We make lifting gear for glazing contractors and hire fleets, who order from our catalogue. They ask for a battery-powered, walk-behind vacuum lifter that one operator can drive across a building site to set heavy panes.

1. It lifts 800 kg close in and 400 kg at full reach.
2. At full reach the glass stands at least 1.6 m ahead of the front wheels. With 400 kg, the middle of an upright pane gets at least 4 m above the floor.
3. It picks up panes lying flat on trestles, stands them upright and fits them overhead. A pane can be turned right round in its own plane and faced 90 degrees to either side. With the machine parked, the glass can still be moved 60 mm sideways each way.
4. It holds the glass to EN 13155, including the rule for building sites. If the power fails it keeps hold, and the pane can still be set down.
5. It also takes panes as small as 0.9 x 1.2 m.
6. With its gripper fitted it passes an opening 1.2 m wide and 2.1 m high. It weighs no more than 1,600 kg, so that hirers can move it.
7. It works on floors up to 1.5 degrees out of level, in dust and showers, and travels at 3.5 km/h or more.
8. One charge lasts a day of eight panes and 1 km of travel. It charges from a 230 V, 10 A site socket.
9. We expect to sell 150 a year. The works cost should stay under 18,000 euros.
10. We are steel fabricators with no money for dies or moulds. Our fitters lift no more than 30 kg by hand; anything heavier waits for the one overhead hoist.

---

**Holding up glass that hangs ahead of the wheels**

The pane has to reach the wall before the machine does, so at working reach the load hangs in front of the front axle. I could run fixed legs forward under it, but at full reach they would have to be over 2 m long, and they would hit the wall first. I choose a counterweight instead: two pairs of front wheels, one driven and steered wheel 1,960 mm behind them, and ballast at the tail.

With the boom level, the glass is 0.87 m ahead of the axle with the boom in and 2.07 m with it out. That gives 800 x 9.81 x 0.87 = 6.8 kN m and 400 x 9.81 x 2.07 = 8.1 kN m. The ballast is 24 plates of 20 mm steel at 26.7 kg each, 640 kg in all. Its centre is 1.71 m behind the axle, so it gives 10.7 kN m. A plate is within a fitter's 30 kg, and cut plate needs no casting pattern. With the rest of the chassis, I estimate restoring moments of 2.7 and 1.8 times the tipping moments.

High lifts are worse sideways. With the boom right up, 800 kg swung to one side and the axle shifted, I estimate that it tips at about 1 degree. So four legs fold out, with castors on screw jacks; the front pair then stands 2.3 m apart, and the estimate rises to 14 degrees. The controller asks for the legs whenever a load goes above 30 degrees of boom. Below that the worst estimate is 4.8 degrees.

A pane swung sideways also twists the chassis, by 800 x 9.81 x 0.345 = 2.7 kN m. The spine is two 12 mm plates, and I close it with a 6 mm lid from the nose to the lift cylinder's well. Taken alone over those 0.91 m, it would twist about 8 degrees as an open trough and about 0.1 as a closed box.

**Reaching 4 m and still passing a door**

A fixed boom long enough for the height would stick out 1.2 m further on every turn indoors, so the boom telescopes. A single 1,200 mm stage in a 1,510 mm tube leaves only 290 mm of overlap, and 400 kg would load the tail pads with 9.4 kN m / 0.29 m = 32 kN. Two stages of 600 mm leave 890 mm at the outer mouth and cut that to 10.5 kN.

The tubes are stock S355 sections: 180 x 120 x 6, 150 x 90 x 6 and 120 x 60 x 8. They nest with 9 mm all round, which takes an 8 mm nylon pad and its shim. The inner tube is worst at the middle tube's mouth with 800 kg: 8.8 kN m from the glass and 1.6 from the head, over 69,000 mm3, is about 150 MPa.

One 90 mm lift cylinder pushes under the boom, 485 mm ahead of the pivot. At 14 MPa it gives 89 kN x 0.485 m = 43 kN m with the boom level. The glass asks 20 there, and the boom and head about 7. Right up the lever falls to 274 mm and the moment to 24 kN m, against about 12. Each telescope cylinder gives 27 kN. Raising 800 kg of glass and about 300 kg of boom and head at 65 degrees takes 9.8 kN, before friction.

**Turning the pane over**

From flat on trestles to overhead is 180 degrees of tilt. A cylinder acting directly on the head would reach a dead centre in that range. I put a 280 mm rocker and a 260 mm link between them. The moment still varies: at its weakest point a 90 mm cylinder would give 4.2 kN m at 14 MPa, and I estimate that 4.2 is needed. So the bore is 100 mm, which gives 5.4, and the nose plates stand 116 mm apart for it. The margin is to be proved on test.

Swing and rotation are turned by hand on a kingpin and a bought slewing ring, and locked by spring plungers. Two powered axes would be easier on the operator, but I leave them out to save cost, though neither way is priced yet. The price is that neither has a brake, so they may be unlocked only with the pane plumb. The controller stops the cylinders and the drive until both pins are home. Even plumb, 800 kg gripped 50 mm off centre runs away in its own plane with 0.39 kN m, so the rotation must be cranked through a self-locking worm gear. The kingpin is upright then, and a floor 1.5 degrees out of level turns the swing with only 0.07 kN m, which the operator can hold. The gear's make and place, its crank and the room for them behind the frame have still to be worked out; its weight comes out of the tilt's margin.

Side adjustment is at the base: the nose slides 75 mm each way on the front axle. If the rear wheel stays put, the chassis also turns about 2 degrees, which the operator must steer out.

**Keeping hold**

Eight 400 mm cups, sealing on a 382 mm circle at -70 kPa, pull with 64 kN. At a friction of 0.5 that holds 4.1 times an upright 800 kg pane. The cups hang alternately on two separate circuits, each with its own pump, tank and check valve, and one circuit alone holds 4 x 0.1146 m2 x 70 kPa x 0.5 = 16.0 kN, or 2.0 times. The site rule asks 2 of each circuit, which 300 mm cups would reach only up to about 440 kg. At 800 kg there is nothing to spare, so a pull test on wet and dusty glass must prove the friction. Up to 440 kg a friction of 0.27 is enough; until the test is passed, a heavier pane must also be slung to the frame on sites, and the sling is not included. Handbooks give wet glass only 0.2 to 0.3, and 0.2 carries just 320 kg, so wet panes need the sling from there. If the test fails, it must come with the machine. The smallest pane leaves 10 mm beside the cups, and the frame on end is 1.12 m wide.

Each cup has a cock, so the outer four can be shut off, which leaves four for small panes. Their bars also pull out of the frame, once their vacuum fittings are plugged. On four cups one circuit holds only 2 x 0.1146 m2 x 70 kPa x 0.5 = 8.0 kN, so the site rule then allows about 400 kg, and 220, or 160 if wet, without a sling until the pull test is passed.

**Wheels, power and lines**

The 45 mm axle sees most bending with the pane swung and the nose shifted: 11.2 kN x 0.325 m over 8,950 mm3 is about 410 MPa, and about 470 if only the outer wheel of a pair touches, so it is tempered 42CrMo4, which yields at 650 MPa in this size. That leaves a factor of 1.4; jolts on site and fatigue have still to be worked out. The drive unit is bought, with motor, gear and brake in one. At 2.6 t on 1.5 degrees, with 2% rolling resistance, it needs about 175 N m. It is rated at 140 and peaks at 400, so it can climb such a floor only for short spells. 1 km shared among eight panes is 125 m each, about two minutes' drive; whether the motor stands that at 1.25 times its rating must be worked out from its maker's short-time rating.

Two 12 V, 120 Ah batteries feed it. Three minutes of pumping at 110 A per pane is 5.5 Ah, so eight panes take 44 Ah, and 1 km of travel, a quarter of an hour at 50 A, about 13.

Hoses and vacuum tubes run in trays beside the boom, and energy chains carry those for the head over the stroke. Counterbalance and pilot check valves hold the lift, telescope and tilt cylinders if a hose fails. A hand pump and levers on the valves lower the pane without power, and the vacuum release opens only when powered.

**Making 150 a year without dies**

The structural plates are laser-cut S355, welded together, and the booms and frame are sawn stock tube. The hood and boxes are cut sheet, bent or rolled. The main pins are turned and hardened, and run in bronze bushes or greased cylinder eyes. Bush and bearing seats, and the pin holes in the boom and head, are bored after welding. The mast and boom are too long for ordinary machines, so we must buy or hire a portable line borer.

The order is: weld, bore, paint and press in the bushes; fit the axle, drive and tiller; then the ballast, before the boom makes the machine nose-heavy. The legs, lift cylinder, batteries, pumps and boxes follow. The booms are nested on a bench with their pads and hoisted on as one piece. Then come the head, frame, lines and covers. For service the hood unscrews, and grease nipples feed the main joints.

**Check against the brief**

- Load: the cylinders carry 800 and 400 kg on paper. Stability is to be tested; run out, I estimate that it tips at about 730 kg, so the load limiter matters.
- Reach: met, 1.88 m ahead of the tyres. Height: met, 4.4 m to the middle of an upright pane. Right up, though, the pane stands behind the front of the tyres; at a wall the limit is about 4.3 m, with the boom at 61 degrees.
- Handling: flat to overhead, full rotation and 90 degrees each way are met in range, with the tilt margin to be tested. Safe rotation of a heavy pane gripped off centre is missed until the worm gear is worked out. Side adjustment is met with the glass ahead of the axle. The chassis turns about 2 degrees with it, though, so glass held steeply up, more than 0.4 m behind the axle, moves less than 60 mm; there it is missed. Is that enough for the buyer? If not, the drive wheel must be turned across, which its steering allows, and bring the tail over by the same 75 mm; all glass then moves that far.
- EN 13155: on paper one circuit holds 16.0 kN, against the 15.7 that the site rule asks at 800 kg. Until the pull test proves the friction, panes above 440 kg, or 320 if wet, need a sling on building sites. With only four cups in use that limit is 220 kg, or 160 if wet, and about 400 once the test is passed. Holding and lowering without power are to be tested too. The standard also asks for strength at two and three times the load; that sum is still to be done for the head and cup frame.
- Small panes: met in size, as four cups cover 0.88 x 1.12 m; whether an operator can centre the smallest pane on them, with 10 mm to spare on each side, is to be tried.
- Opening: met. With the frame turned on end and the boom right down, it is 1.12 m wide and 1.91 m high.
- Mass: missed. I estimate 1,805 kg, 13% over. Taking the excess out of the ballast would cost 3.4 kN m of stability, so I leave it in. Could hirers carry ten plates, 267 kg, separately? That leaves about 60 kg for the worm gear, to be checked on the scales. A switch must then bar lifting without them.
- Floors: 1.5 degrees is to be tested, and with it the drive motor's heat after a 125 m climb with 800 kg. The tipping estimates leave a margin, with the legs out for high lifts, but the drive climbs such a floor only in short spells. Dust and showers are to be tested too. Speed: met, 4.0 km/h on the level.
- Charge: 57 Ah of 120 before vacuum and controls; to be tested. The charger runs from the 230 V socket: it gives 24 V x 15 A = 0.36 kW, and the socket can feed 2.3.
- Cost: not costed, so the 18,000 euros isn't shown; parts and hours, with the worm gear, must be priced before release. The hand-turned wrist, plate ballast and stock tube serve it.
- Shop: no dies or moulds, and ballast plates under 30 kg. The floor, mast, batteries, drive unit, lift cylinder, boom, head and cup frame go in by hoist. Whether one hoist keeps up with 150 a year, about three a week, needs a time plan.

The model that follows has no worm gear and no ballast switch yet. It can't be released without the gear, nor before the buyer has answered on side adjustment and mass.

design.py (build123d, millimetres) builds the pieces and their assembly, and ends with product, the parts list, where each made piece names the folder of its shop programs. Its other words: bodies: what moves as one, the first standing still; joins: how the copies of a body hold; joints: a tree, each at 0 in the pose drawn; after: joints that move first; stops: copies that meet at the end of a range; loops: pins that close a linkage; rolls: how it runs on the floor; cables: drawn only; order: each copy with the way it comes from, and how far; show: about six seconds of the product at work; along: threaded on before the wire is fixed; carries: the load of its use; yearly: how many are made in a year; spec: the ratings, loads, sizes and flows of such a product; drives: what moves each axis; tools: tool points with their payload. Part 1 of 6:

FILE: design.py
"""Walk-behind glazing robot, 800 kg, with eight vacuum cups. The front is -y; the front axle is at y = 0."""

import math

from build123d import *


# ---------------------------------------------------------------- pose and ranges (degrees, mm)
BOOM_ANGLE, BOOM_RANGE = 15, (-15, 65)  # above level
TILT_ANGLE, TILT_RANGE = 12, (-115, 65)  # head against boom
STEER_ANGLE, STEER_LOCK = 30, 90
TILLER_ANGLE, TILLER_RANGE = 35, (10, 75)  # from upright
SWING, SHIFT, STROKE = 90, 75, 600

# ---------------------------------------------------------------- fits
RUN = 0.07  # off a pin that runs in a bush
PRESS, CLOSING = 0.0015, 0.8  # of its seat, on a bush; this share of the press closes its bore, which is turned that much over size
RING_PRESS = 0.02  # off the seat of an outer ring
SLIP = 0.04  # off the axle, on which bushes and inner rings slide
WELD_GAP = 0.3  # in a cut hole round a welded hub
LEAD = 1  # lead-in chamfers
CLEAR = {5: 5.5, 6: 6.6, 8: 9, 10: 11, 12: 13.5, 16: 17.5, 20: 22}  # ISO 273 medium
PITCH = {5: 0.8, 6: 1, 8: 1.25, 10: 1.5, 12: 1.75, 16: 2, 20: 2.5, 24: 2}
COLLAR = 3  # flange of a bush
PIN_HEAD, PIN_RELIEF = 5, 1.5  # radius of the groove under a hardened pin's head
KEEPER, KEEPER_GAP, PIN_FLAT = (30, 10, PIN_HEAD), 0.3, 1  # a welded bar stops each hardened pin turning, by a flat on its head just outside the shank
NIPPLE, NIPPLE_PITCH, NIPPLE_DEPTH = 8, 1, 8  # thread of the grease nipples
GREASE_HOLE, GREASE_PITCH = 3, 19  # in the link pins
HOSE_END, PORT, PORT_PITCH = (19, 50), (13.2, 10), 1.337  # crimped end: across flats, length; ISO 228 G1/4 port
CAPS = {30: (8, 6), 42: (8, 6), 54: (12, 9), 62: (12, 9)}  # pin caps by diameter: screw, thickness

# ---------------------------------------------------------------- front wheels, axle and side shift
WHEEL_D, WHEEL_W, WHEEL_X, TREADS = 390, 80, (368, 464), 30  # solid tyres
AXLE_Z, AXLE_D = WHEEL_D / 2, 45
RIM_D, RIM_WEB, WHEEL_PCD, WHEEL_BOLTS = 220, 6, 130, 5
HUB_D, HUB_BORE, HUB_X, HUB_L, HUB_FLANGE = 95, 67, 345, 155, (165, 15)
WHEEL_BEARING = (45, 75, 16)  # ISO 15 size 6009
BEARING_SPACER = (54, 46)
AXLE_L = 2 * (HUB_X + HUB_L) - 1
AXLE_COLLAR, AXLE_PIN_X, AXLE_PIN_D = (65, 53), 327, 12  # diameter, length
AXLE_CROWN = 0.3  # the bushes open toward their ends, so that the axle slides as it bends
SHIFT_Y, SHIFT_Z, SHIFT_PIN_X = 100, 255, -275
SHIFT_ARM_X, SHIFT_ARM_T, SHIFT_LUG_T, SHIFT_GAP = -317, 20, 10, 24
SHIFT_BOLTS = [(a, b) for a in (-28, 28) for b in (-28, 28)]

# ---------------------------------------------------------------- chassis
FLOOR_Z, FLOOR_T = 130, 10
DECK = FLOOR_Z + FLOOR_T
FRONT_Y, FRONT_T, FRONT_TOP, REAR_Y, REAR_T = 275, 15, 420, 1440, 8
SIDE_X, SIDE_T = 297, 5  # inner face
NOSE_X, NOSE_T, NOSE_Y = 160, 12, -45
NOSE_BOSS = (72, 53, 70, 15)  # outside, seat, length, stand-out
WIPER_T, NOSE_NIPPLE = 7, 16  # a wiper at each end of a boss keeps its grease in and the grit out
BUMPER_T, BUMPER_TOP, BUMPER_NOTCH = 10, 215, (100, 165)
MAST_X, MAST_T, MAST_TOP_R, STRIP_T, STRIP_IN = 43, 12, 100, 10, 6
MAST_OUT = MAST_X + MAST_T
PIVOT = (1720, 1250)
SPINE_TOP, MAST_FOOT_Y, MAST_BACK_Y = 310, 1445, 1800  # the spine under the hood is a closed box, which takes the mast's roll to the front axle
SPINE_GUSSET = 90  # backs the front plate against the nose
SPINE_T, SPINE_Z, WELL = 6, SPINE_TOP - STRIP_IN, 62  # its lid and bulkheads; half the well that they leave for the lift cylinder
HAUNCH_Y, HAUNCH_Z = 1335, 580  # the spine sweeps up into the mast
SLOT_RELIEF = 20  # the rear plate arches over the haunch, so that its welds end in no notch
TAIL_Y, TAIL_Z, TAIL_T = 2080, (350, 535), 10
MAST_BOSS = (85, 58, 113)
LIFT_BASE, LIFT_BOSS = (1270, 205), (70, 34)
BALLAST_T, BALLAST_PLATES, BALLAST_Z = 20, 12, 345
TIE_RODS, LEDGE_Y = [(1720, 440), (2035, 440)], 1640  # the floor runs on under the ballast and carries it
BALLAST_X = MAST_OUT + BALLAST_PLATES * BALLAST_T
TIE_END = BALLAST_X + 30
REAR_WINDOW = (165, 620, 170, 70)  # x, z, width, height
FRONT_WINDOW, FRONT_WINDOW_Z = (56, 30, 12), SPINE_TOP + 25  # for the hoses of the side shift
VACUUM_SWITCHES, MAINS_INLET, EARTH = [(-120, 688), (-200, 688)], (200, 688), (110, 688)
WAY_D, SHIFT_WAY_D, TILLER_WAY = 30, 36, (25, 70)  # for grommets
MAST_WAYS, SHIFT_WAY, TAIL_WAY_Y = [(1640, 1030), (1690, 912)], (205, SHIFT_Z), 1835  # cable and hose holes

# ---------------------------------------------------------------- hood and nose cover
SKIN = 2
HOOD_X, HOOD_BEVEL, HOOD_SKIRT = 257, 45, 22  # half the top's width, chamfer, lip
HOOD_FRONT_Z, HOOD_TOP, HOOD_SLOPE, HOOD_R = 474, 733, 23, 1500
HOOD_KNEE_Y = FRONT_Y + (HOOD_TOP - HOOD_FRONT_Z) / math.tan(math.radians(HOOD_SLOPE))
HOOD_SLOT = (118, 1168)  # for the lift cylinder: width, front end
HOOD_SCREW_Y = (330, 700, 1060, 1400)
COVER_Y = NOSE_Y - BUMPER_T
COVER_PATH = [(COVER_Y, 190), (COVER_Y, 318), (125, 403), (FRONT_Y - 3, 403)]  # inside face
COVER_X, COVER_HEM = NOSE_X + NOSE_T, 305
COVER_FRONT_SCREWS, COVER_SIDE_SCREW = [(-135, 203), (135, 203)], (235, 350)

# ---------------------------------------------------------------- support legs
LEG = (50, 80, 6, 10)  # tube: width, height, wall, corner
LEG_Z, LEG_TAIL, LEG_LOCK_R = DECK + 1, 30, 62
LEG_PIN, LEG_SLEEVE = 25, 34  # the sleeve is welded through the tube and takes the hinge's load
LEGS = {"long": ((415, 335), 120), "short": ((342, 470), 90)}  # hinge, swing; they are put out for high lifts with a load
LEG_PLATE_Z, LEG_PLATE_T, LEG_EAR = LEG_Z + LEG[1] + 1, 10, (495, 560)
LEG_DECK = LEG_PLATE_Z + LEG_PLATE_T
LEG_POST, LEG_POST_Y = (15, 20), 600  # stop the short leg
LEG_WALL_T, LEG_WALL_X = 10, 362  # wall and rib close a box between the hinges, which takes their moments to a wing of the front plate
LEG_RIB = (LEGS["long"][0][0] - LEG[0] / 2, LEGS["short"][0][1] - LEG[0] / 2 - LEG_POST[1])  # its end, which stops the long leg, and its back
LEG_LOCK, LEG_LOCK_PLAY = (12, 16, 32), 0.5  # tip, neck and head of the drop pin
LEG_LOCK_DROP, LEG_LOCK_HEAD = 20, 18  # its neck stands on the leg; in a hole with no leg under it, the head drops this far, out of its switch's sight
SWITCH_TAB, SWITCH_AT, SWITCH_GAP, SWITCH_OUT = (26, 42, 6), 28, 2, 6  # the switch stands this far from the tab's root and from its target, and this far out of the tab
LEG_WAY_D, LEG_WAY_R, LEG_WAY_Z = 16, 30, (LEG_Z + LEG[1] / 2, 157)  # for the switches' leads: hole, distance from the hinge, height in the leg and in the chassis
JACK_Y, JACK_WHEEL, JACK_HOLE, JACK_SCREWED = 1200, (66, 12), 20.5, 16  # the spindle is guided in both walls of the leg, and screwed this far into the castor
JACK_NUT = (35, 60, 40, 3)  # a block inside the leg: width, height, length, corner
JACK_NUT_Z, JACK_FLOAT = LEG_Z + LEG[2], LEG[1] - 2 * LEG[2] - JACK_NUT[1]  # the ground lifts it against the top wall, which its switch then sees
JACK_CLEAR, JACK_OVER = 40, 60  # the castor stands this far over a level floor and goes this far under it
CASTOR_WHEEL, CASTOR_H, CASTOR_TRAIL = (65, 40), 98, 20
CASTOR_AXLE, CASTOR_CHEEK, CASTOR_CROWN, CASTOR_RACE = 15, 5, (68, 78), (24, 36)
JACK_TRAVEL = (JACK_CLEAR + CASTOR_H - LEG_Z, JACK_CLEAR + JACK_FLOAT + JACK_OVER)
JACK_TOP = LEG_Z + LEG[1] + JACK_TRAVEL[1] + JACK_WHEEL[1]
JACK_L = JACK_TOP - JACK_CLEAR - CASTOR_H + JACK_SCREWED

# ---------------------------------------------------------------- steering, drive wheel and tiller
STEER_Y, DRIVE_D, DRIVE_W, DRIVE_TREADS = 1960, 300, 125, 20
DRIVE_TOP, STEER_PLATE = 315, (190, 160, 12)
DRIVE_BOLTS = [(x, y) for x in (-78, 78) for y in (-55, 55)]
CLIP_Y, CLIP, CLIP_SCREW_X = -150, (20, 24, 15, 3), 20  # holds the drive's cables on a tongue of the plate: bore, outside, width, tab
STEER_BEARING = (40, 68, 19)  # ISO 355 size 32008
HEAD_TUBE_D, HEAD_TUBE_BORE, HEAD_TUBE_Z = 80, 60, (335, 550)
TILLER_HUB, TILLER_FOOT_Z, TILLER_FOOT_T = (70, 48), 556, 10
STEER_STOP, STEER_STOP_R = (30, 30, 20), 56
KEY, KEY_DEPTH, KEY_RUN = (12, 8, 45), 5, 43.5  # DIN 6885 form B; the straight length of its seat
STEM_TOP = HEAD_TUBE_Z[1] + TILLER_HUB[1] - 2
TILLER, TILLER_SPAN, TILLER_HINGE = (50, 40, 3, 6), (-70, 640), (75, 700)
TILLER_EAR_X, TILLER_EAR_T, TILLER_SCREWS, RIVET_NUT = 26, 8, (580, 620), (9, 12)
TILLER_STOP_D, TILLER_STOP_AT = 16, (-55, 70)  # along the tube: upright, lowered
SWITCH, SWITCH_PITCH, TILLER_SWITCH_R = (12, 35), 1, 48  # proximity switch; it sees the tiller from 18 to 67 degrees
GAS_FOOT, GAS_TOP, GAS_X = (135, 592), 230, 46

# ---------------------------------------------------------------- boxes on the mast and what they hide
BOX_Y, BOX_Z, BOX_L, BOX_H, BOX_D, BOX_T, BOX_LIP = 1580, 907, 280, 290, 188, 3, 20
BOX_SCREWS = [(y, w) for y in (20, 100) for w in (-125, 125)]  # back and up from the middle
LID_SCREWS = [(u, w) for u in (-128, 128) for w in (-120, 0, 120)]
BOX_SLOT = (218, 70, 47)  # cable way in the floor: length, width, off the wall
PANEL_HOLE = 22.5  # IEC 60947-5-1 panel hole
STOP_BUTTON = (20, 60)  # forward of the middle, out from the mast
REAR_DEVICES = {"Isolator": (-70, 125), "Battery gauge": (20, 125), "Alarm": (100, 125)}  # up, out
VACUUM_GAUGES, AERIAL = [(-25, 72), (60, 72)], (-70, 140)  # up, out; forward, out
HANDSET, HANDSET_AT, MAGNET = (70, 210, 45), (205, 1790), (43, 6)  # it sticks to the ballast when put down
THROTTLES, THROTTLE_PITCH, THROTTLE_AT = 6, 28, (-40, 95)
FUSE_BOX_AT = (51, 128)  # up, out
FUSE_BOX = (76, 46, 22)
FOOT_T = 7  # of bought units
PANEL_UNITS = {  # forward, up, length, height, depth
    "Traction controller": (-25, -55, 130, 105, 52),
    "Radio and relay unit": (-40, 60, 100, 80, 42),
    "Main contactor": (72, 70, 44, 56, 72),
}
CLINCH_HOLE = 6.4  # for an M5 self-clinching nut
VALVE_BANK, VALVE_PITCH, VALVE_STUDS = (230, 60, 60), 33, [(u, w) for u in (-92, 92) for w in (-42, 42)]
HAND_PUMP, HAND_PUMP_AT, PUMP_LEVER = (28, 75), -98, (16, 205)  # on the front end of the valve bank, with its lever folded
PUMP_CAVITY, PUMP_PITCH = (22, 25), 1.5  # thread and depth

# ---------------------------------------------------------------- under the hood
BATTERY, BATTERY_X, BATTERY_Y = (175, 410, 230), 180, 510  # 12 V 120 Ah block
POLE_PITCH, POLE_H = 330, 12
BATTERY_BAR, BATTERY_ROD_X, BATTERY_RIM = (540, 40, 8), 74, 10
PACK_AT, PACK_AXIS_Z = (190, 1185), 112
PACK_SCREWS = [(x, y) for x in (-78, 78) for y in (-18, 18)]
PUMPS, PUMP_SIZE = [(-175, 1040), (-175, 1160)], (150, 90, 110)
TANKS, TANK_SIZE = [(-125, 1365), (-238, 1365)], (104, 380)
TANK_SCREWS = [(x, -68) for x in (-20, 20)]
FILTER_AT = (1240, 455)  # y, z on the right side plate
FUSE_PITCH = 24
CHARGER_AT, CHARGER_SIZE = (-175, 850), (160, 220, 80)
SENSOR_BOX, SENSOR_BOX_Y, SENSOR_PLUG = (130, 54, 18), 1020, (14, 25)  # on the spine; it gathers the leads of the legs' switches
SENSOR_PORTS = [(u, w) for w in (-14, 14) for u in (-48, -22, 4, 30)]

# ---------------------------------------------------------------- boom: s runs forward from the pivot, n up
AXIS_N, LIFT_S, CHEEK_T = 215, 485, 12
OUTER, MIDDLE, INNER = (120, 180, 6, 12), (90, 150, 6, 12), (60, 120, 8, 12)  # EN 10210 tubes: width, height, wall, corner
OUTER_S, MIDDLE_S, INNER_S = (-110, 1400), (-90, 1470), (-70, 1700)
COLLAR_T, BULKHEAD_T, STAGE_STEP = 20, 12, MIDDLE_S[1] - OUTER_S[1]
NOSE_S = MIDDLE_S[1] + STAGE_STEP  # front of the inner boom's collar
PAD, PAD_SCREW_X, PAD_SCREW_BACK, TAIL_PAD_IN, TAIL_SCREWS = (50, 8, 100), 13, 38, 10, (22, 78)
SHIM, TAIL_SINK = 0.6, 3  # shims up to 3, or a cut off a pad's back, take up the tubes' tolerance and 2 mm of wear
SOLE_T, SOLE_LIP, PAD_INSERT = PAD[1] + SHIM, (104, 26, 10), (5, 5)  # the lip: width, reach over the collar, thickness
SOLE_BOLTS, SOLE_KEEPER_T = [(-32, 16), (32, 16)], 6
RAM_X, RAM_N, RAM_FLANGE, RAM_L, RAM_THREAD = 108, 75, (80, 15), 700, 56  # telescope cylinders, from the boom's axis
RAM_PORTS = (-12, 12)
ROD_HOLE, ROD_SLEEVE, ROD_WASHER = 34, (28, 21, COLLAR_T + 0.2), (21, 60, 4)  # a rod's end floats in its collar, so that only the pads guide the boom
ROD_OUT = STAGE_STEP - ROD_WASHER[2]
RAM_BOLTS = [(a, b) for a in (-29, 29) for b in (-29, 29)]
TRAY_X, TRAY_W, TRAY_S, TRAY_N, TRAY_T, TRAY_WALLS = OUTER[0] / 2 + CHEEK_T, 106, (250, 1375), -88, 2, (46, 24)
TRAY_SCREW_S, TRAY_SCREW_N = (290, 560, 920, 1275), -54  # the first two in the cheeks
HOSE_BLOCK, HOSE_BLOCK_S, BLOCK_PITCH = (90, 78, 34), 1345, (30, 26)
HOSE_PORTS = [(-1, 1), (0, 1), (-1, 2), (0, 2), (-1, 0), (0, 0), (1, 1), (1, 0)]  # column and row: four in, four out
VACUUM_PORTS = [(1, 0), (1, 1), (-1, 1), (-1, 0)]
BLOCK_PLUGS = [(-1, 1), (1, 1)]  # test points in the front of each block
CHAIN, CHAIN_X, CHAIN_R, CHAIN_S = (42, 24, 7), 152, 45, (500, 1150)  # energy chains: width, height, cheek; s of the bend and of the fixed end
CHAIN_END_L, CHAIN_FLANGE, CHAIN_SCREW_N, CHAIN_SCREW_S = 40, (64, 10), 22, (10, 30)
CHAIN_N = TRAY_N + TRAY_T + CHAIN[1] / 2
HOSE_X, HOSE_N, HOSE_SLOT = (CHAIN_X - 7, CHAIN_X + 7), CHAIN_N + 2 * CHAIN_R, 18
HEEL_T, BOOM_SENSOR = 6, (80, 80, 72)  # its wire runs inside the tubes to the nose, 1828 long with the boom in and 3028 with it out
LIFTING_EYE_S = 500

# ---------------------------------------------------------------- nose and tilt linkage: from the tilt pin, forward and up
TILT_PIN = (2052, 175)
NOSE_PLATE_X, PLATE_T = 58, 15  # they clear the tilt cylinder by 3; their outer weld to the collar is a flush bevel all along, as its edge is only 3 outside them and the telescope rod's washer 5
NOSE_TOOLING = [(-520, 220), (-280, 30)]  # holes for the boring fixture
ROCKER_PIVOT, ROCKER_L, LINK_L, TILT_BASE = (-140, 20), 280, 260, (-900, 290)
LUG_R, LUG_ANGLE, EAR_X, LINK_X = 140, 55, 32, 16
YOKE_HUB, ROCKER_HUB, LINK_SPACER = (62, 48, 109), (50, 36, 109), (48, 38, 2 * LINK_X)  # outside, bore, length

# ---------------------------------------------------------------- wrist: h runs forward from the tilt pin, v up
WEB_H, WEB_T, KINGPIN_H, FACE_H, CENTRE_V = 125, 12, 195, 326, 145
FORK_V, RIB_V, INDEX_R = (-10, 260), (45, 230), 146
SLEEVE, SLEEVE_BORE, SLEEVE_SEAT_L, KINGPIN_D = (68, 48, FORK_V[1] - FORK_V[0] - 2 * COLLAR - 1), 44, 37, 40
KINGPIN_FLAT, YOKE_LOBE = (2, 16), 40  # depth and length, for the set screw that stops it turning
SWING_LOCK_R, SWING_LOCK_ANGLE, SWING_STOP_R, RIB_R = 126, 45, 44, 48  # the knob keeps 25 mm from the face plate and the yoke's ear, ISO 13854
LOCK_D, LOCK_HOLE, LOCK_THREAD, LOCK_STROKE = 16, 17, (24, 28), 16  # index plunger, M24 x 2
LOCK_GAP, LOCK_ARM_T, LOCK_BOSS = 4, 20, (40, 22, 65)  # gap to the plate with the holes; outside, bore, length
LOCK_TAPPED = LOCK_THREAD[1] + 2 * PITCH[LOCK_THREAD[0]]
RING_D, RING_RACE, RING_BORE, RING_T, RING_STEP = 300, 222, 130, 50, 5
RING_OUTER_PCD, RING_INNER_PCD, RING_BOLTS, TURN_LOCK_R = 270, 165, 12, 178
FACE_T, RING_SEAT, RING_PILOT = 20, 3, 0.06  # both seats are milled after welding: their depth, and the play of their pilots
UNION_D, UNION_SCREWS = 50, [(0, -38), (0, 38)]
HEAD_SENSOR, HEAD_SENSOR_AT = (40, 30, 22), (113, 195)  # inclinometer on the yoke's left ear
LOCK_HEX, LOCK_SENSOR = (27, 12), (8, 16)

# ---------------------------------------------------------------- cup frame
BAR, PLUG = (60, 60, 4, 8), (50, 50, 4, 8)
CENTRE_H, CENTRE_T, CENTRE_HOLE = FACE_H + FACE_T + RING_STEP + RING_T - 2 * RING_SEAT, 15, 200
CENTRE_TOOLING = [(x, v) for x in (-140, 140) for v in (-85, 85)]  # holes for the milling fixture
FRAME_H = CENTRE_H + CENTRE_T + BAR[1] / 2
RAIL_V, RUNG_X, CUP_X, CUP_V, ARM_END = 175, (180, 490), (240, 680), 360, 505
END_PLATE, END_PLATE_T, CLAMP_T, PLUG_L, PLUG_BOLT_X = 92, 8, 6, 450, 560
CLAMP_BOLTS = [(a, b) for a in (-33, 33) for b in (-35, 35)]
RAIL_X, RAIL_GAP = CUP_X[1] - BAR[0] / 2 - END_PLATE_T, 6  # the rail stops short of the end plate's weld
PLUG_PLAY, PLUG_HEAD_HOLE = (BAR[0] - PLUG[0]) / 2 - BAR[2], 17  # the screw's head goes through the rail's wall and draws the extension against the far one
CUP_D, CUP_OUT, CUP_PORT = 400, 70, 72  # lip ahead of the frame; suction port off centre
CUP_SLEEVE = (24, 16.5)  # takes the pull of the cup's nut across the tube
STRAP_ANGLE, STRAP_POST, STRAP_T = 60, 22, 6
FEED_V, OUTLET_V, FEED_OUT = 45, (-90, -30, 30, 90), 12


# ---------------------------------------------------------------- places
def polar(r, angle):
    return r * math.cos(math.radians(angle)), r * math.sin(math.radians(angle))


def circle_of(count, d, start=0):
    return [polar(d / 2, start + 360 * k / count) for k in range(count)]


def side(x):
    """For a plate drawn in y and z; its thickness runs toward +x."""
    return Plane.YZ.offset(x).location


def flank(x):
    """For a plate drawn forward and up; its thickness runs toward -x."""
    return Plane((x, 0, 0), x_dir=(0, -1, 0), z_dir=(-1, 0, 0)).location


def across(y):
    """For a plate drawn in x and z; its thickness runs forward."""
    return Plane.XZ.offset(-y).location


def at(point, way):
    """For a round piece: its origin at the point, its own z along the way."""
    return Plane(point, z_dir=way).location


def aimed(a, b):
    """At a (y, z), with its own z toward b."""
    return Pos(0, *a) * Rot(-math.degrees(math.atan2(b[0] - a[0], b[1] - a[1])), 0, 0)


def back(point):
    """(forward, up) as (y, z)."""
    return -point[0], point[1]


def lift_pin(angle):
    s, n = polar(LIFT_S, angle)
    return PIVOT[0] - s, PIVOT[1] + n


def knee_pin(tilt):
    """Where the rocker, the links and the tilt rod meet."""
    lug = polar(LUG_R, LUG_ANGLE + tilt)
    ds, dn = lug[0] - ROCKER_PIVOT[0], lug[1] - ROCKER_PIVOT[1]
    span = math.hypot(ds, dn)
    s, n = polar(ROCKER_L, math.degrees(math.atan2(dn, ds) + math.acos((ROCKER_L**2 + span**2 - LINK_L**2) / (2 * ROCKER_L * span))))
    return ROCKER_PIVOT[0] + s, ROCKER_PIVOT[1] + n


def gas_pin(angle):
    z, y = polar(GAS_TOP, angle)
    return TILLER_HINGE[0] + y, TILLER_HINGE[1] + z


def tiller_stop(along, angle):
    """The middle of the bar that the back of the tiller meets at that angle."""
    (z, y), (dz, dy) = polar(along, angle), polar((TILLER[1] + TILLER_STOP_D) / 2, angle + 90)
    return TILLER_HINGE[0] + y + dy, TILLER_HINGE[1] + z + dz


def pressed(seat):
    return round(seat * (1 + PRESS), 2)


def opened(bore, seat):
    """The bore of a bush before it is pressed into its seat."""
    return round(bore + CLOSING * (pressed(seat) - seat), 2)


def hood_z(y):
    """The underside of the hood's top."""
    slope = math.radians(HOOD_SLOPE)
    flat_from = HOOD_KNEE_Y + HOOD_R * math.tan(slope / 2)
    if y < flat_from - HOOD_R * math.sin(slope):
        return HOOD_FRONT_Z + (y - FRONT_Y) * math.tan(slope)
    return HOOD_TOP - HOOD_R + math.sqrt(HOOD_R**2 - min(y - flat_from, 0) ** 2)


def leg_spot(hinge, r, swing, hand=1):
    """A point on a leg that is swung out from its stowed place."""
    y, x = polar(r, swing)
    return hand * (hinge[0] + x), hinge[1] + y


def walls(section, depth=0):
    """The middles of a tube's top, left, bottom and right wall, with y pointing outward."""
    return [Rot(0, 0, 90 * k) * Pos(0, section[1 - k % 2] / 2 - depth, 0) for k in range(4)]


def block_port(column, row):
    """A port of a junction block, from the middle of its underside."""
    return column * BLOCK_PITCH[0], (row + 0.5) * BLOCK_PITCH[1]


def feet(size):
    """The screw holes in the two feet of a bought unit."""
    return [(-size[0] / 2 - 8, 0), (size[0] / 2 + 8, 0)]


X, Y, Z = Vector(1, 0, 0), Vector(0, 1, 0), Vector(0, 0, 1)
HANDS = (1, -1)
WORLD = Location()
BOOM = Pos(0, *PIVOT) * Rot(-BOOM_ANGLE, 0, 0)
NOSE = BOOM * Pos(0, *back(TILT_PIN))
HEAD = NOSE * Rot(-TILT_ANGLE, 0, 0)
FACE = HEAD * Pos(0, 0, CENTRE_V) * across(0)  # x across, y up, z toward the pane
TUBES = BOOM * Pos(0, 0, AXIS_N) * across(0)  # x across, y up, z along the boom
STEER = Pos(0, STEER_Y, 0) * Rot(0, 0, STEER_ANGLE)
HANDLE = STEER * Pos(0, *TILLER_HINGE) * Rot(-TILLER_ANGLE, 0, 0)
RIGHT_BOX = Pos(0, BOX_Y, BOX_Z) * side(MAST_OUT)  # x rearward, y up, z outward
LEFT_BOX = Pos(0, BOX_Y, BOX_Z) * flank(-MAST_OUT)  # x forward, y up, z outward

LIFT_PIN, KNEE, LUG, GAS_PIN = lift_pin(BOOM_ANGLE), knee_pin(TILT_ANGLE), polar(LUG_R, LUG_ANGLE + TILT_ANGLE), gas_pin(TILLER_ANGLE)
# pin to pin: closed, as drawn, open
LIFT_SPAN = [math.dist(LIFT_BASE, lift_pin(a)) for a in (BOOM_RANGE[0], BOOM_ANGLE, BOOM_RANGE[1])]
TILT_SPAN = [math.dist(TILT_BASE, knee_pin(a)) for a in (TILT_RANGE[1], TILT_ANGLE, TILT_RANGE[0])]
GAS_SPAN = [math.dist(GAS_FOOT, gas_pin(a)) for a in (TILLER_RANGE[1], TILLER_ANGLE, TILLER_RANGE[0])]
HOOD_SCREWS = [(y, round(hood_z(y)) - HOOD_BEVEL - 13) for y in HOOD_SCREW_Y]
MAST_FRONT = ((MAST_FOOT_Y, 300), (PIVOT[0] - MAST_TOP_R, PIVOT[1]))  # foot and top of the mast's straight edges
MAST_BACK = ((MAST_BACK_Y, TAIL_Z[1]), (PIVOT[0] + MAST_TOP_R, PIVOT[1]))
SWING_LOCK = (-polar(SWING_LOCK_R, SWING_LOCK_ANGLE)[1], -polar(SWING_LOCK_R, SWING_LOCK_ANGLE)[0])  # x, y from the kingpin
HAUNCH = [(MAST_FOOT_Y + (HAUNCH_Z - MAST_FRONT[0][1]) * (MAST_FRONT[1][0] - MAST_FOOT_Y) / (PIVOT[1] - MAST_FRONT[0][1]), HAUNCH_Z), (HAUNCH_Y, SPINE_TOP)]
WELL_Y = (LIFT_BASE[0] - WELL, LIFT_BASE[0] + WELL + SPINE_T)  # the backs of its bulkheads
HAUNCH_PLATE = ((WELL_Y[1], SPINE_Z), (HAUNCH[0][0] - 2, HAUNCH_Z - 2 * STRIP_IN))  # its upper face
LEG_WAYS = {kind: (hinge[1] + LEG_WAY_R, LEG_WAY_Z[1]) for kind, (hinge, _) in LEGS.items()}  # y and z in the side plates, from the jacks
LOCK_WAYS = {kind: (hinge[1], LEG_DECK + SWITCH_AT) for kind, (hinge, _) in LEGS.items()}  # and from the drop pins
UNION_TOP = CENTRE_H + CENTRE_T + STRAP_POST - FACE_H - FACE_T
SWING_LOCK_V = FORK_V[0] + LOCK_GAP + LOCK_BOSS[2]  # the plungers' shoulders
TURN_LOCK_H = CENTRE_H - LOCK_GAP - LOCK_BOSS[2]
KINGPIN_L = FORK_V[1] - FORK_V[0] + 2 * PLATE_T + 0.4
KEY_X = STEER_BEARING[0] / 2 - KEY_DEPTH
KEYWAY_TO = KEY_X + KEY[1] + 0.3
TAIL_COUNTERSINK = 2.24 * 5 + 2 * TAIL_SINK  # ISO 10642 M5 head, sunk under the sliding face
TILLER_STOPS = [tiller_stop(*stop) for stop in zip(TILLER_STOP_AT, TILLER_RANGE)]
TILLER_SWITCH = tuple(a + b for a, b in zip(TILLER_HINGE, polar(TILLER_SWITCH_R, 90 - sum(TILLER_RANGE) / 2)))
CHAIN_SCREW_X = (CHAIN[0] - CHAIN[2]) / 2
CHAIN_FOOT_HOLES = [(hand * CHAIN_SCREW_X, s) for hand in HANDS for s in CHAIN_SCREW_S]  # the pair away from the tray's bend is used
CUPS = [(hand * x, row * CUP_V) for row in HANDS for hand in (-1, 1) for x in CUP_X]
RAIL_ENDS = [FACE * Pos(0, row * RAIL_V, FRAME_H) * Rot(0, 90 * hand, 0) * Rot(0, 0, 90) for row in HANDS for hand in HANDS]  # z runs outward
PLUGS = [end * Pos(-PLUG_PLAY, 0, 0) for end in RAIL_ENDS]
LEG_PLACES = [(kind, hand) for hand in HANDS for kind in LEGS]
BAY_SCREWS = (
    [(px + x, py + y) for px, py in PUMPS for x, y in feet(PUMP_SIZE)]
    + [(CHARGER_AT[0] + x, CHARGER_AT[1] + y) for x, y in feet(CHARGER_SIZE)]
    + [(tx + x, ty + y) for tx, ty in TANKS for x, y in TANK_SCREWS]
)
UNIT_STUDS = [(u + du, w) for u, w, *size in PANEL_UNITS.values() for du, _ in feet(size)]
FUSE_BOX_SCREWS = [(FUSE_BOX_AT[0], FUSE_BOX_AT[1] + hand * 18) for hand in HANDS]
FILTER_BOLTS = [(FILTER_AT[0] + hand * 45, FILTER_AT[1]) for hand in HANDS]
THROTTLE_SCREWS = [(THROTTLE_AT[0] + 50, THROTTLE_AT[1] + k * THROTTLE_PITCH) for k in (-2, 2)]


# ---------------------------------------------------------------- sketches and features
def path(corners, closed=True):
    """Lines through corners (x, y); a corner (x, y, r) is rounded."""
    points, runs = [Vector(c[0], c[1]) for c in corners], []
    for k, (corner, p) in enumerate(zip(corners, points)):
        if len(corner) == 2:
            runs.append((p, None, p))
            continue
        a, b = (points[k - 1] - p).normalized(), (points[(k + 1) % len(points)] - p).normalized()
        half = math.radians(a.get_angle(b)) / 2
        runs.append((p + a * corner[2] / math.tan(half), p + (a + b).normalized() * corner[2] * (1 / math.sin(half) - 1), p + b * corner[2] / math.tan(half)))
    edges = []
    for k, (start, middle, end) in enumerate(runs):
        if middle is not None:
            edges.append(Edge.make_three_point_arc(start, middle, end))
        following = runs[(k + 1) % len(runs)][0]
        if (closed or k + 1 < len(runs)) and (following - end).length > 1e-6:
            edges.append(Edge.make_line(end, following))
    return Wire(edges)


def outline(*corners, mode=Mode.ADD):
    """Sketches a polygon with rounded corners."""
    face = Face(path(corners))
    add(face if face.normal_at().Z > 0 else -face, mode=mode)


def belt(*wheels):
    """Sketches the outline that runs anticlockwise round circles (x, y, r); a negative r is a hollow."""
    runs = []
    for (ax, ay, ar), (bx, by, br) in zip(wheels, wheels[1:] + wheels[:1]):
        normal = math.degrees(math.atan2(by - ay, bx - ax) - math.acos((ar - br) / math.hypot(bx - ax, by - ay)))
        runs.append((Vector(ax, ay) + Vector(*polar(ar, normal)), Vector(bx, by) + Vector(*polar(br, normal))))
    edges = []
    for (a, b), (c, _) in zip(runs, runs[1:] + runs[:1]):
        edges.append(Edge.make_line(a, b))
        if (c - b).length > 1e-6:
            edges.append(Edge.make_tangent_arc(b, b - a, c))
    add(Face(Wire(edges)))


def holes(d, *spots):
    """Sketches round holes."""
    with Locations(*spots):
        Circle(d / 2, mode=Mode.SUBTRACT)


def window(spot, w, h, r):
    with Locations(spot):
        RectangleRounded(w, h, r, mode=Mode.SUBTRACT)


def hollow(section):
    """Sketches a rectangular tube."""
    w, h, wall, r = section
    RectangleRounded(w, h, r)
    RectangleRounded(w - 2 * wall, h - 2 * wall, r - wall, mode=Mode.SUBTRACT)


def folded(corners, t):
    """Sketches sheet along a path; the metal lies to its left."""
    inside = path(corners, closed=False)
    points, outer = [Vector(c[0], c[1]) for c in corners], []
    ways = [(b - a).normalized() for a, b in zip(points, points[1:])]
    for corner, p, a, b in zip(corners, points, ways[:1] + ways, ways + ways[-1:]):
        q = p + Z.cross(a + b) * t / (1 + a.dot(b))
        outer.append((q.X, q.Y, *[r - math.copysign(t, a.cross(b).Z) for r in corner[2:]]))
    ends = [Edge.make_line(points[k], outer[k]) for k in (0, -1)]
    face = Face(Wire([*inside.edges(), *path(outer, closed=False).edges(), *ends]))
    add(face if face.normal_at().Z > 0 else -face)


def drill(d, depth, point, way):
    """Cuts a round hole from a point along a way."""
    with Locations(at(point, way)):
        Cylinder(d / 2, depth, align=UPRIGHT, mode=Mode.SUBTRACT)


def rod(d, length, point, way=Z):
    with Locations(at(point, way)):
        Cylinder(d / 2, length, align=UPRIGHT)


def block(size, point, mode=Mode.ADD):
    with Locations(point):
        Box(*size, align=UPRIGHT, mode=mode)


def blind_hole(d, depth, point, way):
    """A hole that ends in the drill's point."""
    drill(d, depth, point, way)
    with Locations(at(Vector(point) + way * depth, way)):
        Cone(d / 2, 0, 0.3 * d, align=UPRIGHT, mode=Mode.SUBTRACT)


def tap_hole(d, depth, point, way):
    """A blind thread, with the tap drill's hole below it."""
    drill(d, depth, point, way)
    blind_hole(d - PITCH[d], depth + 3 * PITCH[d], point, way)


def countersink(d, head, point, way):
    with Locations(at(point, way)):
        Cone(head / 2, d / 2, (head - d) / 2, align=UPRIGHT, mode=Mode.SUBTRACT)


UPRIGHT = (Align.CENTER, Align.CENTER, Align.MIN)


# ================================================================ chassis
def make_floor():
    ear_x, ear_to = LEG_EAR
    edge = SIDE_X + SIDE_T + 8
    half = [(ear_x, FRONT_Y, 20), (ear_x, 400, 30), (420, ear_to, 20), (edge, ear_to, 10), (edge, REAR_Y), (BALLAST_X, REAR_Y + 20), (BALLAST_X, LEDGE_Y, 10)]
    with BuildPart() as part:
        with BuildSketch():
            outline(*half, *[(-x, *rest) for x, *rest in reversed(half)])
            for hinge, swing in LEGS.values():
                holes(LEG_PIN + 0.3, *[leg_spot(hinge, 0, 0, hand) for hand in HANDS])
                holes(LEG_LOCK[0] + LEG_LOCK_PLAY, *[leg_spot(hinge, LEG_LOCK_R, a, hand) for hand in HANDS for a in (0, swing)])
            holes(6, *BAY_SCREWS)
            holes(CLEAR[8], *[(hand * BATTERY_ROD_X, BATTERY_Y) for hand in HANDS])
            holes(10, *[(PACK_AT[0] + x, PACK_AT[1] + y) for x, y in PACK_SCREWS])
            holes(20, (0, 800), (0, LIFT_BASE[0]), (0, 1380))  # drains
        extrude(amount=FLOOR_T)
    return part.part


def make_mast_plate():
    """Spine, mast and tail beam in one outline."""
    (_, top), (back_foot, back_top), front = MAST_FRONT, MAST_BACK, FRONT_Y + FRONT_T
    with BuildPart() as part:
        with BuildSketch():
            outline((front, DECK), (1620, DECK, 40), (1760, TAIL_Z[0], 40), (TAIL_Y, TAIL_Z[0]), (TAIL_Y, TAIL_Z[1]), (*back_foot, 6), back_top, top, (*HAUNCH[0], 200), (*HAUNCH[1], 100),
                    (front + SPINE_GUSSET, SPINE_TOP, 40), (front, SPINE_TOP + SPINE_GUSSET))
            with Locations(PIVOT):
                Circle(MAST_TOP_R)
            holes(MAST_BOSS[0] + WELD_GAP, PIVOT)
            holes(42, LIFT_BASE)
            holes(CLEAR[20], *TIE_RODS)
            holes(8, *[(BOX_Y + y, BOX_Z + w) for y, w in BOX_SCREWS])
            holes(WAY_D, *MAST_WAYS)
        extrude(amount=MAST_T)
    return part.part


def strip(length):
    """Closes the box between the two mast plates."""
    return flat(2 * MAST_X, length, STRIP_T)


def make_mast_front():
    return strip(round(math.dist(*MAST_FRONT)))


def make_mast_back():
    return strip(round(math.dist(*MAST_BACK)))


def make_tail_end():
    return strip(TAIL_Z[1] - TAIL_Z[0] - 2)


def make_spine_lid():
    with BuildPart() as part:
        with BuildSketch():
            outline((-MAST_X, FRONT_Y + FRONT_T), (MAST_X, FRONT_Y + FRONT_T), (MAST_X, WELL_Y[0] - SPINE_T), (-MAST_X, WELL_Y[0] - SPINE_T))
            holes(6, *[(0, SENSOR_BOX_Y + u) for u, _ in feet(SENSOR_BOX)])
        extrude(amount=SPINE_T)
    return part.part


def make_spine_bulkhead():
    return flat(2 * MAST_X, SPINE_Z - DECK, SPINE_T)


def make_haunch_plate():
    """Closes the spine from the lift cylinder's well up to the mast."""
    return flat(2 * MAST_X, round(math.dist(*HAUNCH_PLATE)), SPINE_T)


def make_tail_plate():
    with BuildPart() as part:
        with BuildSketch():
            outline((-MAST_OUT + 1, MAST_BACK_Y + 10), (MAST_OUT - 1, MAST_BACK_Y + 10), (MAST_OUT - 1, TAIL_Y), (-MAST_OUT + 1, TAIL_Y))
            holes(HEAD_TUBE_D + WELD_GAP, (0, STEER_Y))
            holes(WAY_D, (0, TAIL_WAY_Y))
        extrude(amount=TAIL_T)
    return part.part


def hood_line(drop, start, end):
    """Corners of the hood's side view, lowered by drop."""
    return [(start, hood_z(start) - drop), (HOOD_KNEE_Y, HOOD_TOP - drop, HOOD_R), (end, HOOD_TOP - drop)]


def side_plate(right):
    with BuildPart() as part:
        with BuildSketch():
            outline((REAR_Y, DECK), (FRONT_Y + FRONT_T, DECK), (FRONT_Y + FRONT_T, LEG_PLATE_Z), (FRONT_Y, LEG_PLATE_Z), *hood_line(HOOD_BEVEL + 1, FRONT_Y, REAR_Y))
            holes(5, *HOOD_SCREWS)
            holes(LEG_WAY_D, *LEG_WAYS.values(), *LOCK_WAYS.values())
            if right:
                holes(CLEAR[10], *FILTER_BOLTS)
        extrude(amount=SIDE_T)
    return part.part


def make_right_side_plate():
    return side_plate(True)


def make_left_side_plate():
    return side_plate(False)


def make_front_plate():
    """Its wings run through the side plates as one beam from leg bracket to leg bracket, and their ends stop the long legs"""
    (hinge_x, hinge_y), swing = LEGS["long"]
    c, s = polar(1, swing)
    wing = hinge_x + (LEG[0] / 2 + s * (FRONT_Y + FRONT_T - hinge_y)) / c
    half = [(wing, DECK), (wing, LEG_PLATE_Z), (SIDE_X, LEG_PLATE_Z), (SIDE_X, FRONT_TOP)]
    with BuildPart() as part:
        with BuildSketch():
            outline(*half, *[(-x, z) for x, z in reversed(half)])
            window((0, FRONT_WINDOW_Z), *FRONT_WINDOW)
        extrude(amount=FRONT_T)
    return part.part


def make_rear_plate():
    (x, z, w, h), ((top_y, top_z), (low_y, low_z)) = REAR_WINDOW, HAUNCH
    slot = math.ceil(low_z + (REAR_Y - low_y) * (top_z - low_z) / (top_y - low_y))
    half = [(MAST_OUT + WELD_GAP / 2, slot + SLOT_RELIEF, SLOT_RELIEF / 2), (MAST_OUT + WELD_GAP / 2, DECK), (SIDE_X, DECK), (SIDE_X, HOOD_TOP - HOOD_BEVEL + 2), (HOOD_X - 1, HOOD_TOP - 2)]
    with BuildPart() as part:
        with BuildSketch():
            outline(*half, *[(-x, *rest) for x, *rest in reversed(half)])
            for hand in HANDS:
                window((hand * x, z), w, h, 25)
            holes(PANEL_HOLE, *VACUUM_SWITCHES, MAINS_INLET)
            holes(6, EARTH)
        extrude(amount=REAR_T)
    return part.part


def nose_cheek(right):
    with BuildPart() as part:
        with BuildSketch():
            outline((NOSE_Y, FLOOR_Z), (FRONT_Y, FLOOR_Z), (FRONT_Y, 398), (128, 398, 10), (NOSE_Y, 316, 10))
            holes(NOSE_BOSS[0] + WELD_GAP, (0, AXLE_Z))
            holes(44, (SHIFT_Y, SHIFT_Z))
            holes(6, COVER_SIDE_SCREW)
            if right:
                holes(8, *[(SHIFT_Y + a, SHIFT_Z + b) for a, b in SHIFT_BOLTS])
                holes(SHIFT_WAY_D, SHIFT_WAY)
        extrude(amount=NOSE_T)
    return part.part


def make_right_nose_cheek():
    return nose_cheek(True)


def make_left_nose_cheek():
    return nose_cheek(False)


def make_bumper():
    x, (w, z) = COVER_X + SKIN, BUMPER_NOTCH
    with BuildPart() as part:
        with BuildSketch():
            outline((-x, FLOOR_Z, 8), (x, FLOOR_Z, 8), (x, BUMPER_TOP), (w / 2, BUMPER_TOP), (w / 2, z, 5), (-w / 2, z, 5), (-w / 2, BUMPER_TOP), (-x, BUMPER_TOP))
            holes(6, *COVER_FRONT_SCREWS)
        extrude(amount=BUMPER_T)
    return part.part


def make_leg_plate():
    ear_x, ear_to = LEG_EAR
    with BuildPart() as part:
        with BuildSketch():
            outline((SIDE_X + SIDE_T, FRONT_Y), (ear_x, FRONT_Y, 20), (ear_x, 400, 30), (420, ear_to, 20), (SIDE_X + SIDE_T, ear_to))
            for hinge, swing in LEGS.values():
                holes(LEG_PIN + 0.3, hinge)
                holes(LEG_LOCK[1] + LEG_LOCK_PLAY, *[leg_spot(hinge, LEG_LOCK_R, a) for a in (0, swing)])
        extrude(amount=LEG_PLATE_T)
    return part.part


def flat(w, h, t):
    """A plain rectangle of plate; the middle of its lower edge is the origin."""
    with BuildPart() as part:
        with BuildSketch():
            Rectangle(w, h, align=(Align.CENTER, Align.MIN))
        extrude(amount=t)
    return part.part


def make_leg_wall():
    front, rear = FRONT_Y + FRONT_T, LEG_RIB[1] - LEG_WALL_T
    with BuildPart() as part:
        with BuildSketch():
            outline((front, DECK), (rear, DECK), (rear, LEG_PLATE_Z), (front, LEG_PLATE_Z))
            holes(LEG_WAY_D, LEG_WAYS["long"])
        extrude(amount=LEG_WALL_T)
    return part.part


def make_leg_rib():
    return flat(LEG_RIB[0] - SIDE_X - SIDE_T, LEG_PLATE_Z - DECK, LEG_WALL_T)


def make_switch_tab():
    w, h, t = SWITCH_TAB
    with BuildPart() as part:
        with BuildSketch():
            outline((-w / 2, 0), (w / 2, 0), (w / 2, h, 8), (-w / 2, h, 8))
            holes(SWITCH[0], (0, SWITCH_AT))
        extrude(amount=t)
    return part.part


def make_leg_post():
    return flat(LEG_POST[1], LEG_PLATE_Z - DECK, LEG_POST[0])


def make_ballast_plate():
    with BuildPart() as part:
        with BuildSketch():
            outline((REAR_Y + 5, DECK, 10), (LEDGE_Y + 10, DECK, 10), (1690, BALLAST_Z, 170), (TAIL_Y, BALLAST_Z, 10), (TAIL_Y, TAIL_Z[1], 10), (REAR_Y + 5, TAIL_Z[1], 10))
            holes(CLEAR[20], *TIE_RODS)
        extrude(amount=BALLAST_T)
    return part.part


def make_battery_frame():
    w, length = BATTERY[0] + 1, BATTERY[1] + 1
    with BuildPart() as part:
        with BuildSketch():
            RectangleRounded(w + 2 * BATTERY_RIM, length + 2 * BATTERY_RIM, 15)
            window((0, 0), w, length, 5)
        extrude(amount=BATTERY_BAR[2])
    return part.part


def make_battery_bar():
    with BuildPart() as part:
        with BuildSketch():
            RectangleRounded(*BATTERY_BAR[:2], 8)
            holes(CLEAR[8], *[(hand * BATTERY_ROD_X, 0) for hand in HANDS])
        extrude(amount=BATTERY_BAR[2])
    return part.part


# ================================================================ turned hubs, bushes and pins
def nipple_hole(outside, z):
    drill(NIPPLE, outside / 2, (0, outside / 2, z), -Y)


def sleeve(outside, bore, length, lead=LEAD, greased=False):
    with BuildPart() as part:
        with BuildSketch():
            Circle(outside / 2)
            holes(bore, (0, 0))
        extrude(amount=length)
        chamfer(part.edges().filter_by(GeomType.CIRCLE), lead)
        if greased:
            nipple_hole(outside, length / 2)
    return part.part


def seated_hub(outside, bore, length, seat, depth, greased=False):
    """A tube with a seat for a bearing or bush at each end."""
    r, s, b = outside / 2, seat / 2, bore / 2
    end = [(b, depth), (s, depth), (s, LEAD), (s + LEAD, 0), (r - LEAD, 0), (r, LEAD)]
    with BuildPart() as part:
        with BuildSketch(Plane.XZ):
            outline(*end, *[(x, length - z) for x, z in reversed(end)])
        revolve(axis=Axis.Z)
        if greased:
            nipple_hole(outside, length / 2)
    return part.part


def bush(bore, seat, length, crown=0, wiper=0):
    """Its flange stands on z = 0, and may hold a wiper. A crowned bore bears on a land in its middle."""
    r, s, flange, middle = opened(bore, seat) / 2, pressed(seat) / 2, seat / 2 + 5, (COLLAR - length) / 2
    b, top = r + crown, COLLAR + wiper
    land = [(r, middle + 5), (r, middle - 5)] if crown else []
    recess = [(seat / 2 + 0.5, top), (seat / 2, top - 0.5), (seat / 2, COLLAR)] if wiper else []
    with BuildPart() as part:
        with BuildSketch(Plane.XZ):
            outline((b, COLLAR - LEAD), *land, (b, 0.5 - length), (b + 0.5, -length), (s - 0.5, -length), (s, 1.5 - length), (s, 0), (flange, 0), (flange, top), *recess, (b + LEAD, COLLAR))
        revolve(axis=Axis.Z)
    return part.part


def pin(d, grip, cap, relief=0):
    """Its head stands on z = 0; a cap is screwed to its tip. The hardened pins have a relief under the head and a flat on it."""
    r, length = (d - RUN) / 2, grip + 0.4
    neck = [(r, -2 * relief), (r - relief, -2 * relief, relief), (r - relief, 0, relief)] if relief else [(r, 0)]
    with BuildPart() as part:
        with BuildSketch(Plane.XZ):
            outline((0, PIN_HEAD), (0, -length), (r - LEAD, -length), (r, LEAD - length), *neck, (cap / 2, 0), (cap / 2, PIN_HEAD - LEAD), (cap / 2 - LEAD, PIN_HEAD))
        revolve(axis=Axis.Z)
        tap_hole(CAPS[cap][0], 2 * CAPS[cap][0] + 2, (0, 0, -length), Z)
        if relief:
            block((cap, cap, PIN_HEAD), (0, d / 2 + PIN_FLAT + cap / 2, 0), Mode.SUBTRACT)
    return part.part


def pin_cap(d):
    screw, t = CAPS[d]
    with BuildPart() as part:
        Cylinder(d / 2, t, align=UPRIGHT)
        chamfer(part.edges().sort_by(Axis.Z)[-1], LEAD)
        Hole(CLEAR[screw] / 2)
        countersink(CLEAR[screw], 2.24 * screw, (0, 0, t), -Z)  # ISO 10642 head
    return part.part

PINS = {  # diameter, grip, cap, relief
    "Pivot pin": (50, OUTER[0] + 2 * CHEEK_T, 62, PIN_RELIEF),
    "Lift top pin": (40, OUTER[0] + 2 * CHEEK_T, 54, PIN_RELIEF),
    "Lift base pin": (40, 2 * (MAST_OUT + LIFT_BOSS[1]), 54, PIN_RELIEF),
    "Tilt pin": (40, 2 * (NOSE_PLATE_X + PLATE_T), 54, PIN_RELIEF),
    "Nose pin": (30, 2 * (NOSE_PLATE_X + PLATE_T), 42, PIN_RELIEF),
    "Link pin": (30, 2 * (EAR_X + PLATE_T), 42, PIN_RELIEF),
    "Leg pin": (LEG_PIN, LEG_DECK - FLOOR_Z, 42),
    "Tiller pin": (16, 2 * (TILLER_EAR_X + TILLER_EAR_T), 30),
    "Shift pin": (16, SHIFT_GAP + 2 * SHIFT_LUG_T, 30),
}
GREASE_HOLES = [k * GREASE_PITCH - PINS["Link pin"][1] / 2 for k in (1, 0, -1)]
GREASE_WAY, GREASE_WAY_L = NIPPLE - NIPPLE_PITCH, PIN_HEAD - GREASE_HOLES[-1]


def make_pivot_pin():
    return pin(*PINS["Pivot pin"])


def make_lift_top_pin():
    return pin(*PINS["Lift top pin"])


def make_lift_base_pin():
    return pin(*PINS["Lift base pin"])


def make_tilt_pin():
    return pin(*PINS["Tilt pin"])


def make_nose_pin():
    return pin(*PINS["Nose pin"])


def make_link_pin():
    """Grease goes from a nipple in its head to both link bushes and to the eye between them."""
    d = PINS["Link pin"][0]
    with BuildPart() as part:
        add(pin(*PINS["Link pin"]))
        drill(NIPPLE, NIPPLE_DEPTH, (0, 0, PIN_HEAD), -Z)
        blind_hole(GREASE_WAY, GREASE_WAY_L, (0, 0, PIN_HEAD), -Z)
        for z in GREASE_HOLES:
            drill(GREASE_HOLE, d / 2, (0, -d / 2, z), Y)
    return part.part


def make_pin_keeper():
    return flat(*KEEPER)


def make_leg_pin():
    return pin(*PINS["Leg pin"])


def make_tiller_pin():
    return pin(*PINS["Tiller pin"])


def make_shift_pin():
    return pin(*PINS["Shift pin"])


def make_cap_30():
    return pin_cap(30)


def make_cap_42():
    return pin_cap(42)


def make_cap_54():
    return pin_cap(54)


def make_cap_62():
    return pin_cap(62)


def make_pivot_bush():
    return bush(50, MAST_BOSS[1], 45)


def make_axle_bush():
    return bush(AXLE_D + 0.03, NOSE_BOSS[1], 45, AXLE_CROWN, WIPER_T)


def make_wrist_bush():
    return bush(40, YOKE_HUB[1], 35)


def make_rocker_bush():
    return bush(30, ROCKER_HUB[1], 30)


def make_link_bush():
    return sleeve(pressed(ROCKER_HUB[1]), opened(30, ROCKER_HUB[1]), PLATE_T, 0.5)


def make_link_spacer():
    return sleeve(*LINK_SPACER)


def make_mast_boss():
    return sleeve(*MAST_BOSS, greased=True)


def make_nose_boss():
    """The room between its inner wiper and its bush holds the grease."""
    with BuildPart() as part:
        add(sleeve(*NOSE_BOSS[:3]))
        nipple_hole(NOSE_BOSS[0], NOSE_NIPPLE)
    return part.part


def make_lift_boss():
    return sleeve(LIFT_BOSS[0], 40.25, LIFT_BOSS[1])


def make_yoke_hub():
    return sleeve(*YOKE_HUB, greased=True)


def make_rocker_hub():
    return sleeve(*ROCKER_HUB, greased=True)


def make_swing_sleeve():
    return seated_hub(SLEEVE[0], SLEEVE_BORE, SLEEVE[2], SLEEVE[1], SLEEVE_SEAT_L, greased=True)


def make_strap_post():
    return sleeve(20, CLEAR[12], STRAP_POST, 0.5)


def make_leg_sleeve():
    return sleeve(LEG_SLEEVE, LEG_PIN + 0.15, LEG[1])


def make_rod_sleeve():
    return sleeve(*ROD_SLEEVE, 0.5)


def make_cup_sleeve():
    return sleeve(*CUP_SLEEVE, BAR[1], 0.5)


# ================================================================ front axle
def make_axle():
    with BuildPart() as part:
        Cylinder((AXLE_D - SLIP) / 2, AXLE_L)
        for hand in HANDS:
            tap_hole(12, 26, (0, 0, hand * AXLE_L / 2), Z * -hand)
            drill(AXLE_PIN_D, AXLE_D, (AXLE_D / 2, 0, hand * AXLE_PIN_X), -X)  # level, where bending stresses it least
    return part.part


def make_axle_collar():
    """Its nose, at z = 0, bears on the inner ring of the wheel bearing."""
    (d, length), b = AXLE_COLLAR, AXLE_D / 2 + 0.05
    with BuildPart() as part:
        with BuildSketch(Plane.XZ):
            outline((b + LEAD, 0), (27, 0), (27, 3), (d / 2, 6), (d / 2, length - LEAD), (d / 2 - LEAD, length), (b + LEAD, length), (b, length - LEAD), (b, LEAD))
        revolve(axis=Axis.Z)
        drill(AXLE_PIN_D, d, (d / 2, 0, HUB_X - AXLE_PIN_X), -X)
    return part.part
